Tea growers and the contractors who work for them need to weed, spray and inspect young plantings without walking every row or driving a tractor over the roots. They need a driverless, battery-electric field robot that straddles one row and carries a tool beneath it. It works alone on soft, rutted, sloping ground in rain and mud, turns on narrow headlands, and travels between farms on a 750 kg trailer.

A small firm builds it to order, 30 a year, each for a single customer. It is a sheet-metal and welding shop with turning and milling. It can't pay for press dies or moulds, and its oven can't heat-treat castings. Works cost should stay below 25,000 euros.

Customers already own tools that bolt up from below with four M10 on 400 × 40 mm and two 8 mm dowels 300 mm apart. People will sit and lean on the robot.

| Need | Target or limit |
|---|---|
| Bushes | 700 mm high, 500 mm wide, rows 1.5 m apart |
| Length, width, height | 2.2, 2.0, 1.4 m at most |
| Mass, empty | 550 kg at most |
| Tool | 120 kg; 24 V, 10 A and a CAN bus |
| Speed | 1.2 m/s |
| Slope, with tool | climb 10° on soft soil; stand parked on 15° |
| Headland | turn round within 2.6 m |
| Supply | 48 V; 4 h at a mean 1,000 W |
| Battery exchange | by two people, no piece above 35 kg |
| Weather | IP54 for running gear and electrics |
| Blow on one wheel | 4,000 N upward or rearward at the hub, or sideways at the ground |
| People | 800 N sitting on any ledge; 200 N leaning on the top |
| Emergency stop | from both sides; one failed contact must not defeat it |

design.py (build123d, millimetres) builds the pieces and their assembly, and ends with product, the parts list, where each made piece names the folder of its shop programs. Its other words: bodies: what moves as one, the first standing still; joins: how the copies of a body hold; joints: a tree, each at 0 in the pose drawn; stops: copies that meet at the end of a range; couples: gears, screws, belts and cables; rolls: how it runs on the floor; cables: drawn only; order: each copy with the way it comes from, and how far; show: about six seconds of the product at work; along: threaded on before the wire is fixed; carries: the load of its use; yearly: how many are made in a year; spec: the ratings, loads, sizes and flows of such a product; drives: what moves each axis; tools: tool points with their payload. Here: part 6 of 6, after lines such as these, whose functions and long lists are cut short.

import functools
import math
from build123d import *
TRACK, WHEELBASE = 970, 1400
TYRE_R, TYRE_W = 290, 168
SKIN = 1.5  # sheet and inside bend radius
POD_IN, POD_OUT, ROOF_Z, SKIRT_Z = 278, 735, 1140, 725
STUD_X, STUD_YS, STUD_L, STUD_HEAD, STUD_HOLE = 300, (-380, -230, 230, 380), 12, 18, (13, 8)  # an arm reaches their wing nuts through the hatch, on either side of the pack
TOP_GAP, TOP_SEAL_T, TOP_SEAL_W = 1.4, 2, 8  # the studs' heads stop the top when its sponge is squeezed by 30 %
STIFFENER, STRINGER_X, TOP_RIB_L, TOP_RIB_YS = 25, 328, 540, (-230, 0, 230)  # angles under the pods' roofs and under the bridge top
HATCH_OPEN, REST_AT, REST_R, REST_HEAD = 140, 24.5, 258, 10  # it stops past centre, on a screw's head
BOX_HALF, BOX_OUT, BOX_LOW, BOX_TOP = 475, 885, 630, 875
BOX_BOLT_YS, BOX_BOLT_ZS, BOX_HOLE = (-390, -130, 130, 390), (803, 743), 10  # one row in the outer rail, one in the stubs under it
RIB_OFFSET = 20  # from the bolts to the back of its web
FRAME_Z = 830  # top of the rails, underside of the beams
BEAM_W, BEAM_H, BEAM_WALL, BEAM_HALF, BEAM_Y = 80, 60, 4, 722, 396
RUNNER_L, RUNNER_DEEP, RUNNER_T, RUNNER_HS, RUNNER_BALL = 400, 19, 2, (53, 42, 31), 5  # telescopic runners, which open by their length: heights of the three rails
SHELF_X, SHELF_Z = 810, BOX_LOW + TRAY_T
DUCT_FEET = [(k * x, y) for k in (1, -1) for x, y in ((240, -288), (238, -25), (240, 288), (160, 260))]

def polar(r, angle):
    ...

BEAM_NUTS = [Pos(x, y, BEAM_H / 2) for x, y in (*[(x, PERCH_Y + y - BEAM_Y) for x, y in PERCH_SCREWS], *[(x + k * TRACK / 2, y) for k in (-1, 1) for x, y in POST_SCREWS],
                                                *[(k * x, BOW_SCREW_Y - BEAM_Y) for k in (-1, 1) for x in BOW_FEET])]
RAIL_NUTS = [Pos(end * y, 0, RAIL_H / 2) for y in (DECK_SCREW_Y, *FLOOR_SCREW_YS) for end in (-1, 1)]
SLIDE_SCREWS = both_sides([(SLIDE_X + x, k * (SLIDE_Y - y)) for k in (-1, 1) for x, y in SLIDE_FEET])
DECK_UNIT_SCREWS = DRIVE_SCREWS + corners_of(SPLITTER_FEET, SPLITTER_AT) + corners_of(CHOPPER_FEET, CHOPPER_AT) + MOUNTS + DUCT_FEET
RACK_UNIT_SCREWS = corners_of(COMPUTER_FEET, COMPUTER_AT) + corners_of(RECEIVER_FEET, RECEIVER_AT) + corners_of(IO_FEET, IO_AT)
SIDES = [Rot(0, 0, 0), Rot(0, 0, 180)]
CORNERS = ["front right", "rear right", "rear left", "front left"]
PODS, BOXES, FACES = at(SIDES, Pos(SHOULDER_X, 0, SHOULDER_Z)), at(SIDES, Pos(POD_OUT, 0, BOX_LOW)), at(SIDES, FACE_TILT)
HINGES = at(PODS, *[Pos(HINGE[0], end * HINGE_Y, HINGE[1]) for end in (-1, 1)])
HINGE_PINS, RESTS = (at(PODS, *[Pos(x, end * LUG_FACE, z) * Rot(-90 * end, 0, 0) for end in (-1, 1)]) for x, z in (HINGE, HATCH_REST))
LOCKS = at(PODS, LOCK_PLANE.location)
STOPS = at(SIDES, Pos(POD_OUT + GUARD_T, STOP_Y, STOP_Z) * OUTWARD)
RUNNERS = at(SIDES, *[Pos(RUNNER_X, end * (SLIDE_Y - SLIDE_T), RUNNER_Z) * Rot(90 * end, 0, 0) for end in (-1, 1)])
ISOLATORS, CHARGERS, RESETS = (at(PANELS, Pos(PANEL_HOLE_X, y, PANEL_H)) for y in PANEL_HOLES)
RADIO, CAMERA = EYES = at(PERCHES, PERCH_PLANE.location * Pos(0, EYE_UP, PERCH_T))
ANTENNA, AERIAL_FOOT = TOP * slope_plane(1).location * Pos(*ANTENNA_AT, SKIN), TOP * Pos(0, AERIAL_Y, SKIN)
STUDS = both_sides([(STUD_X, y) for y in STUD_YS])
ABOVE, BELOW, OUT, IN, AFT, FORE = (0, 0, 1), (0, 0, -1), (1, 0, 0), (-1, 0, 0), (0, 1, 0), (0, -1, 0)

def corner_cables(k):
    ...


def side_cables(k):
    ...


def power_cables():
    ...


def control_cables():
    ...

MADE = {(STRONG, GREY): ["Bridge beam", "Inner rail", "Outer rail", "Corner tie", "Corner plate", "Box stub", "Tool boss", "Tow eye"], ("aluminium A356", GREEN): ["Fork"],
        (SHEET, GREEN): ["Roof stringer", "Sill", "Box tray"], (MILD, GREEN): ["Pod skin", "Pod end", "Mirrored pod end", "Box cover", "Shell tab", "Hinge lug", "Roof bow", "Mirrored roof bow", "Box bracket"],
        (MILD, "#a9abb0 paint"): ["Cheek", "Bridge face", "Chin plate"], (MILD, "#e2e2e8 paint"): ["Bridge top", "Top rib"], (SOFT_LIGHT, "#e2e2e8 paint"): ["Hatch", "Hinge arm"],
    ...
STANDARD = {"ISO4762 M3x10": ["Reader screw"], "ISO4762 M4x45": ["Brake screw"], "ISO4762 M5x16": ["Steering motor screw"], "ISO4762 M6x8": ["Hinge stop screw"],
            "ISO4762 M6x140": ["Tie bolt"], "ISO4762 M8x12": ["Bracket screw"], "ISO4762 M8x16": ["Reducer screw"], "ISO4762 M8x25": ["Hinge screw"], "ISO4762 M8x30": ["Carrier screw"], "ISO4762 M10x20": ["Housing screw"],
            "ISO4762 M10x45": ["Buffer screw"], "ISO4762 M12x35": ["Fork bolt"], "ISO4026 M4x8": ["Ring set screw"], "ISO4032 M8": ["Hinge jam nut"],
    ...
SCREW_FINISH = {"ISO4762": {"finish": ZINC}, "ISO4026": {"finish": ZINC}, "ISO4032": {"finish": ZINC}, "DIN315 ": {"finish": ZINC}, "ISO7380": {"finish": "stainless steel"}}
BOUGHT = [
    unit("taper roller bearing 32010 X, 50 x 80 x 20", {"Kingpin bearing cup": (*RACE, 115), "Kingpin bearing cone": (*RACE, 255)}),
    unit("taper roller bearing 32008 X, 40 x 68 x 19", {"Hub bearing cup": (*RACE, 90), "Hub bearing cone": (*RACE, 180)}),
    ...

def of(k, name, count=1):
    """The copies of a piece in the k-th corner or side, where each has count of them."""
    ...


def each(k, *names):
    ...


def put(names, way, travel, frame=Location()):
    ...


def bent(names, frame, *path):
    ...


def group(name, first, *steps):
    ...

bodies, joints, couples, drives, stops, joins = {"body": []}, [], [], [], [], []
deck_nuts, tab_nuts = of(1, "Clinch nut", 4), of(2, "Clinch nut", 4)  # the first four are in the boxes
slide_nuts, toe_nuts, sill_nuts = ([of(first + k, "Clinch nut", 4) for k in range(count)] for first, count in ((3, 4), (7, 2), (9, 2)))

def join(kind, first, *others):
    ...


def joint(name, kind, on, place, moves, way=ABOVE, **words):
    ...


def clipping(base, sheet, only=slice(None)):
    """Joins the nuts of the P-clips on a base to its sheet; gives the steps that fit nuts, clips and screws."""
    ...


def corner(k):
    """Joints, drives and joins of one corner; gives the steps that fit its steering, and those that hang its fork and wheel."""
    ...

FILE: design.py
def pod(k):
    """Joints and joins of one side; gives the steps that build its parts aside, that fit out its shell, that hang its box, and that put in its pack."""
    hand, one, side = ("right", "left")[k], lambda piece: f"{piece}-{k + 1}", functools.partial(put, frame=SIDES[k])
    hatch, lock, grommets = f"{hand} hatch", f"{hand} hatch lock", (["Single grommet-1", *of(0, "Grommet", 4)], ["Grommet-5", *of(0, "Blind grommet", 4)])[k]
    lugs, arms, linings, rests, cheeks = (of(k, piece, 2) for piece in ("Hinge lug", "Hinge arm", "Friction washer", "Hinge stop screw", "Cheek"))
    joint(hatch, "hinge", "body", HINGES[2 * k], arms + each(k, "Hatch", "Hatch seal", "Hatch lock housing", "Hatch lock nut"), FORE, range=[0, HATCH_OPEN], after={lock: 90}, holds_by=[linings[0], arms[0]])
    joint(lock, "hinge", hatch, LOCKS[k], each(k, "Hatch lock insert", "Lock cam", "Cam screw"), range=[0, 90], holds_by=each(k, "Hatch lock insert", "Hatch lock housing"))
    joint(f"{hand} stop button", "slide", "body", STOPS[k], each(k, "Stop button head"), BELOW, range=[0, 5], holds_by=each(k, "Stop button head", "Stop button body"))
    joint(f"{hand} reset button", "slide", "body", RESETS[k], each(k, "Reset button cap"), BELOW, range=[0, 3], holds_by=each(k, "Reset button cap", "Reset button body"))  # it springs back
    joint(f"{hand} isolator", "hinge", "body", ISOLATORS[k], each(k, "Isolator knob"), range=[0, 90], holds_by=each(k, "Isolator knob", "Isolator collar"))
    stops.append({"joint": hatch, "at": HATCH_OPEN, "between": [arms[0], rests[0]]})
    fixed, middle, moving = (of(k, f"Runner {rail} rail", 2) for rail in ("fixed", "middle", "drawer"))
    bows, brackets, opened = each(k, "Roof bow", "Mirrored roof bow"), of(k, "Box bracket", 4), {lock: 90, hatch: HATCH_OPEN}
    for i in range(2):
        runner = f"{CORNERS[2 * k + i]} runner"
        joint(runner, "slide", "body", RUNNERS[2 * k + i], [middle[i]], OUT, range=[0, RUNNER_L / 2], after=opened, holds_by=[middle[i], fixed[i]])
        opened = opened | {runner: RUNNER_L / 2}
    joint(f"{hand} drawer", "slide", runner, RUNNERS[2 * k + 1], [*moving, *toe_nuts[k], *of(2 + k, "Runner screw", 6), *each(k, "Battery drawer", "Battery", ("Battery screw", 4))], OUT,
          range=[0, RUNNER_L / 2], after=opened, holds_by=[moving[1], middle[1]])

    for i, rail in enumerate(each(k, "Inner rail", "Outer rail")):
        join("weld", rail, *of(0, "Bridge beam", 2))
        join("press", rail, *of(2 * k + i, "Rail plug", 2))
        join("crimp", rail, *of(2 * i + k, "Frame nut", len(RAIL_NUTS)))  # rivet nuts are upset behind the wall
    join("crimp", one("Outer rail"), *of(k, "Box nut", 4))
    for stub, nut in zip(of(k, "Box stub", 4), of(2 + k, "Box nut", 4)):
        join("weld", stub, one("Outer rail"))
        join("crimp", stub, nut)
    join("crimp", one("Bridge beam"), *[f"Frame nut-{4 * len(RAIL_NUTS) + k * len(BEAM_NUTS) + i + 1}" for i in range(len(BEAM_NUTS))])
    join("weld", one("Bridge beam"), *of(k, "Tool boss", 4))
    join("weld", one("Inner rail"), *of(k, "Tow eye", 2))
    join("press", one("Bridge beam"), *of(k, "Beam plug", 2))
    join("weld", one("Bridge face"), one("Chin plate"))  # TIG stitches, 15 in every 80, not a whole seam
    for end, cheek in zip(each(k, "Mirrored pod end", "Pod end"), cheeks):  # TIG corner seams
        join("weld", end, one("Pod skin"), cheek)
    join("weld", one("Pod skin"), *lugs, *bows)  # these, the arms and the box's brackets are stitched
    join("weld", one("Pod skin"), *each(k, "Roof stringer", "Sill"))  # spot welds
    join("weld", one("Roof stringer"), *bows)
    join("weld", one("Box tray"), *brackets)
    join("press", one("Sill"), *sill_nuts[k])
    join("press", one("Battery drawer"), *toe_nuts[k])
    join("weld", one("Hatch"), *arms)
    join("weld", "Bridge top-1", *of(k, "Top stud", len(STUD_YS)))
    join("glue", one("Hatch"), one("Hatch seal"))
    join("glue", one("Window tape"), one("Bridge face"), one("Window"))
    join("glue", one("Pod end"), *of(k, "Cable clip", 2))
    join("press", one("Power socket"), one("Power socket cap"))
    join("glue", one("Box cover"), one("Box seal"))
    join("press", one("Box tray"), *of(k, "Clinch nut", 2), *of(k, "Cleat nut", 4))
    join("snap", one("Box tray"), *grommets)

    face, panel_nuts = functools.partial(put, frame=FACES[k]), [f"Panel nut-{k + 1 + 2 * i}" for i in range(4)]
    units = ["Main fuse box-1", *of(0, "Contactor", 2), "Safety relay-1", "Precharge resistor-1", "Precharge relay-1"] * (k == 0) + each(k, "Converter")
    aside = [
        *[group(f"{tab} with its nut", [tab], put(nut, ABOVE, 10)) for tab, nut in zip(of(k, "Shell tab", 2), tab_nuts[2 * k:])],
        group(f"{hand} sill", each(k, "Sill"), side(sill_nuts[k], IN, 10)),
        group(f"{hand} drawer", each(k, "Battery drawer"), put(toe_nuts[k], BELOW, 10)),
        group(f"{hand} pod", each(k, "Pod skin"), side(one("Roof stringer"), BELOW, 40), side(f"@{hand} sill", IN, 40), side(lugs, BELOW, 40), side(bows, (-1, 0, -1), 60),
              side(one("Pod end"), AFT, 470), side(one("Mirrored pod end"), FORE, 470), side(cheeks, IN, 20), *[side(f"@{tab} with its nut", BELOW, 160) for tab in of(k, "Shell tab", 2)]),
        group(f"{hand} hatch", each(k, "Hatch"), side(arms, IN, 170), put(one("Hatch seal"), BELOW, 200, LOCKS[k] * Rot(0, -25, 0)), put(each(k, "Hatch lock housing", "Hatch lock insert"), ABOVE, 20, LOCKS[k]), put(one("Hatch lock nut"), BELOW, 15, LOCKS[k])),
        group(("rear", "front")[k] + " face", each(k, "Bridge face"), face(one("Chin plate"), BELOW, 10), face(one("Window tape"), FORE, 10), face(one("Window"), FORE, 10)),
        group(f"{hand} service panel", each(k, "Service panel"), *clipping("panel", one("Service panel"), slice(k, k + 1)), put(each(k, "Isolator collar", "Isolator knob", "Power socket", "Reset button body", "Reset button cap", "Shell socket"), ABOVE, 50), put(panel_nuts, BELOW, 45), put(one("Isolator contacts"), BELOW, 20),
              put(one("Power socket cap"), ABOVE, 15)),
        group(f"{hand} box", each(k, "Box tray"), side(of(k, "Clinch nut", 2), IN, 10), *[side(of(2 * k + i, "Cleat nut", 2), way, 10) for i, way in enumerate((AFT, FORE))],
              side(brackets, ABOVE, 250), *(clipping("shelf", one("Box tray")) if k == 0 else ()),
              side(grommets, OUT, 15), put(units, ABOVE, 250), put(of(0, "Shelf screw", 10) + of(3, "Shelf screw", 4) if k == 0 else of(5, "Shelf screw", 2), BELOW, 15)),
        group(f"{hand} box cover", each(k, "Box cover"), side(one("Box seal"), BELOW, 250))]

    def on_hinges(piece, way=ABOVE):
        return [put(copy, way, 30, HINGE_PINS[2 * k + i]) for i, copy in enumerate(of(k, piece, 2))]

    fitting = [*on_hinges("Friction washer"), side(f"@{hand} hatch", (*Plane.XZ.from_local_coords(polar(1, -22)),), 240),
               *[step for piece in ("Hinge washer", "Disc spring", "Hinge screw", "Hinge stop screw") for step in on_hinges(piece)], *on_hinges("Hinge jam nut", BELOW),
               put(one("Lock cam"), BELOW, 15, LOCKS[k]), put(one("Cam screw"), BELOW, 15, LOCKS[k]),
               side(one("Stop button guard"), OUT, 20), side(each(k, "Stop button body", "Stop button head"), OUT, 35), side(one("Stop button nut"), IN, 20), side(one("Stop button contacts"), IN, 20), face(of(k, "Cable clip", 2), BELOW, 20)]
    boxing = [side(of(k, "Box shim", 8), OUT, 10), side(f"@{hand} box", OUT, 30), side(of(k, "Box bolt", 8), OUT, 35), side(of(k, "Sill screw", 4), OUT, 20), side(f"@{hand} box cover", OUT, 160), side(of(k, "Box cover screw", 2), OUT, 20),
              *[step for i, way in enumerate((FORE, AFT)) for step in (side(of(2 * k + i, "Box cleat"), way, 10), side(of(2 * k + i, "Cleat screw", 2), way, 15))]]
    loading = [put(f"@{hand} drawer", ABOVE, 100), *[put(of(4 + i, "Runner screw", 3), ABOVE, 15, RUNNERS[i]) for i in (2 * k, 2 * k + 1)], put(one("Battery"), ABOVE, 100), put(of(k, "Battery screw", 4), ABOVE, 180)]
    return aside, fitting, boxing, loading


def steps_of(parts, stage):
    return [step for part in parts for step in part[stage]]


corners, pods = [corner(k) for k in range(4)], [pod(k) for k in range(2)]
join("press", "Deck-1", *deck_nuts)
join("weld", "Bridge top-1", *of(0, "Top rib", len(TOP_RIB_YS)))  # spot welds
join("press", "Tool socket-1", "Tool socket cap-1")
join("glue", "Bridge top-1", "Satellite antenna-1", "Top seal-1")
order = [
    group("frame", of(0, "Inner rail"), put(of(0, "Corner tie", 4), ABOVE, 70), put("Outer rail-1", OUT, 50), put(of(0, "Bridge beam", 2), ABOVE, 70), put("Inner rail-2", BELOW, 70), put(of(1, "Corner tie", 4), ABOVE, 70),
          put("Outer rail-2", BELOW, 70), put(of(0, "Corner plate", 4), ABOVE, 70), put(of(0, "Tool boss", 8), ABOVE, 70), put(of(0, "Tow eye", 4) + of(0, "Box stub", 8), BELOW, 20)),
    {"put": ["@frame"]}, put(of(0, "Frame nut", 4 * len(RAIL_NUTS) + 2 * len(BEAM_NUTS)), ABOVE, 20), *[put(of(k, "Box nut", 4) + of(2 + k, "Box nut", 4), OUT, 20, SIDES[k]) for k in range(2)],
    *[put(plug, way, 20, SIDES[k]) for k in range(2) for plug, way in zip(each(k, ("Beam plug", 2), ("Rail plug", 4)), (IN, OUT, FORE, AFT, FORE, AFT))],
    put(of(0, "Pod floor", 2) + of(0, "Mirrored pod floor", 2), ABOVE, 130), put(of(0, "Floor screw", 16), ABOVE, 20), *steps_of(corners, 0), *steps_of(corners, 1), *steps_of(pods, 0),
    group("lid", ["Control box lid-1"], put(each(0, "Supply socket", "Relay socket", ("Bus socket", 3), ("Stop socket", 3), ("Reset socket", 2), ("Output socket", 2)), ABOVE, 15)),
    group("control box", ["Control box-1"], put("Interface board-1", ABOVE, 50), put(of(0, "Board screw", 4), ABOVE, 50), put("Control box gasket-1", ABOVE, 10), put("@lid", ABOVE, 15), put(of(0, "Lid screw", 4), ABOVE, 20)),
    group("controls", ["Computer tray-1"], *clipping("rack", "Computer tray-1"), put(["Computer-1", "Navigation receiver-1"], ABOVE, 20), put("@control box", ABOVE, 20), put(of(0, "Tray unit screw", len(RACK_UNIT_SCREWS)), BELOW, 15)),
    *[group(f"slide {k + 1}", each(k, "Battery slide"), put(nuts, ABOVE, 10), put(of(k, "Runner nut", 3), BELOW, 10, runner), put(each(k, "Runner fixed rail", "Runner middle rail", "Runner drawer rail"), ABOVE, 20, runner),
            put(of(k, "Runner screw", 3), ABOVE, 30, runner)) for k, (nuts, runner) in enumerate(zip(slide_nuts, RUNNERS))],
    group("cable tray", ["Cable tray-1"], *clipping("duct", "Cable tray-1")),
    group("deck", ["Deck-1"], put([*deck_nuts, "Tool socket-1"], BELOW, 45), put("Tool socket cap-1", BELOW, 15), *clipping("deck", "Deck-1"),
          put([*of(0, "Servo drive", 4), "Power distributor-1", "Brake chopper-1", *of(0, "Rubber mount", 4), *of(0, "Tray standoff", len(DUCT_FEET)), "Tool socket nut-1"], ABOVE, 50), *[put(f"@slide {k + 1}", ABOVE, 20) for k in range(4)],
          put(of(0, "Deck unit screw", len(DECK_UNIT_SCREWS)) + of(0, "Slide screw", len(SLIDE_SCREWS)), BELOW, 15), put("@cable tray", ABOVE, 100), put(of(0, "Cable tray screw", len(DUCT_FEET)), ABOVE, 20),
          put(["@right service panel"], ABOVE, 100), put(["@left service panel"], ABOVE, 100), put("@controls", ABOVE, 100), put(of(0, "Tray screw", 4) + of(0, "Panel screw", 4), ABOVE, 20)),
    put("@deck", ABOVE, 200), put(of(0, "Deck screw", 8), ABOVE, 20), *steps_of(pods, 3),
    put(of(0, "Sensor bracket", 2), ABOVE, 130), put(of(0, "Sensor bracket screw", 4), ABOVE, 20),
    *[step for k, name in enumerate(("Radio-1", "Camera-1")) for step in (put(name, ABOVE, 30, EYES[k]), put(of(k, "Sensor screw", 2), BELOW, 15, EYES[k]))],
    group("roof", ["Bridge top-1"], put(of(0, "Top stud", len(STUDS)) + of(0, "Top rib", len(TOP_RIB_YS)), BELOW, 20), put("Top seal-1", BELOW, 80), put("Radio aerial-1", ABOVE, 25), put("Aerial nut-1", BELOW, 25),
          put("Satellite antenna-1", ABOVE, 30, ANTENNA), put(["Stack light amber tier-1", "Stack light red tier-1"], ABOVE, 20), put(of(0, "Stack light screw", 3), BELOW, 15)),
    group("shell", ["@right pod"], put("@rear face", IN, 30), put("@front face", IN, 30), put("@left pod", IN, 30),
          *[put(of(2 * k + i, "Face rivet", 4), way, 15, SIDES[k]) for k in range(2) for i, way in enumerate((IN, OUT))], *steps_of(pods, 1)),
    put("@shell", ABOVE, 400), *steps_of(pods, 2),  # the sills' screws draw each pod to its box before the shell is screwed down
    put(of(0, "Shell washer", 4), BELOW, 10), put(of(0, "Shell screw", 4), BELOW, 25), *[put(of(1, piece, 4), ABOVE, 280) for piece in ("Shell washer", "Shell screw")],
    *[bent(of(4 + k, piece, 2), SIDES[k], (0, 0, 40), (-470, 0, 0), (0, 0, 260)) for piece in ("Shell washer", "Shell screw") for k in range(2)],
    put("@roof", ABOVE, 100), put(of(0, "Top nut", len(STUDS)), BELOW, 20)]  # the wing nuts and the shell's two plugs go in under the open hatches


def steer(*angles):
    return {f"{name} fork": angle for name, angle in zip(CORNERS, angles)}


HEADLAND_R = 1300
INNER_LOCK, OUTER_LOCK, SPOT_TURN = (round(math.degrees(math.atan2(WHEELBASE / 2, x))) for x in (HEADLAND_R - TRACK / 2, HEADLAND_R + TRACK / 2, TRACK / 2))  # all four axles point at one centre

product = {
    "name": "Tea field robot", "yearly": 30,
    "pieces": {**{name: {"folder": name.lower().replace(" ", "_"), "material": material, "finish": finish} for (material, finish), names in MADE.items() for name in names},
               **{name: {"bought": size, **SCREW_FINISH.get(size[:7], {})} for size, names in STANDARD.items() for name in names}, **{name: entry for parts in BOUGHT for name, entry in parts.items()}},
    "bodies": bodies, "joints": joints, "joins": joins, "couples": couples, "drives": drives, "stops": stops, "order": order,
    "rolls": {"along": list(FORE), "wheels": [[f"{name} wheel", f"Tyre-{k + 1}"] for k, name in enumerate(CORNERS)]},
    "cables": [*(c for k in range(4) for c in corner_cables(k)), *(c for k in range(2) for c in side_cables(k)), *power_cables(), *control_cables()],
    "tools": [{"on": "Bridge beam-2", "at": [0, -BEAM_Y, FRAME_Z], "payload_kg": 120}],
    "carries": [{"on": of(0, "Bridge beam", 2), "newtons": 1200}],
    "show": [{"move": {"roll": 900}, "seconds": 1.8}, {"move": steer(INNER_LOCK, -INNER_LOCK, -OUTER_LOCK, OUTER_LOCK), "seconds": 0.7}, {"move": steer(-SPOT_TURN, SPOT_TURN, -SPOT_TURN, SPOT_TURN), "seconds": 1},
             {"move": steer(90, 90, 90, 90), "seconds": 1.2}, {"move": steer(0, 0, 0, 0), "seconds": 1}, {"move": {"roll": 0}, "seconds": 1.5}],
    # IP54 holds for the legs, the steering bearings, the control box and the electric units, each sealed; the shell only sheds rain and drains below
    "spec": {"grams": 430000, "volts": 48, "watts": 1000, "ip": 54, "run_hours": 4,
             "loads": [*[{"on": "Hub axle-1", "newtons": 4000, "way": list(way), "at": [TRACK / 2, -WHEELBASE / 2, z]} for way, z in ((ABOVE, TYRE_R), (AFT, TYRE_R), (OUT, 0))],  # side force acts at the ground
                       {"on": "Box cover-1", "newtons": 800, "way": list(BELOW), "at": [SHELF_X, BOX_BOLT_YS[2] + RIB_OFFSET, BOX_TOP]},  # someone sits on a box, or leans on the top
                       {"on": "Bridge top-1", "newtons": 200, "way": list(BELOW), "at": [0, 0, ROOF_Z + TOP_GAP + SKIN]}]},
}
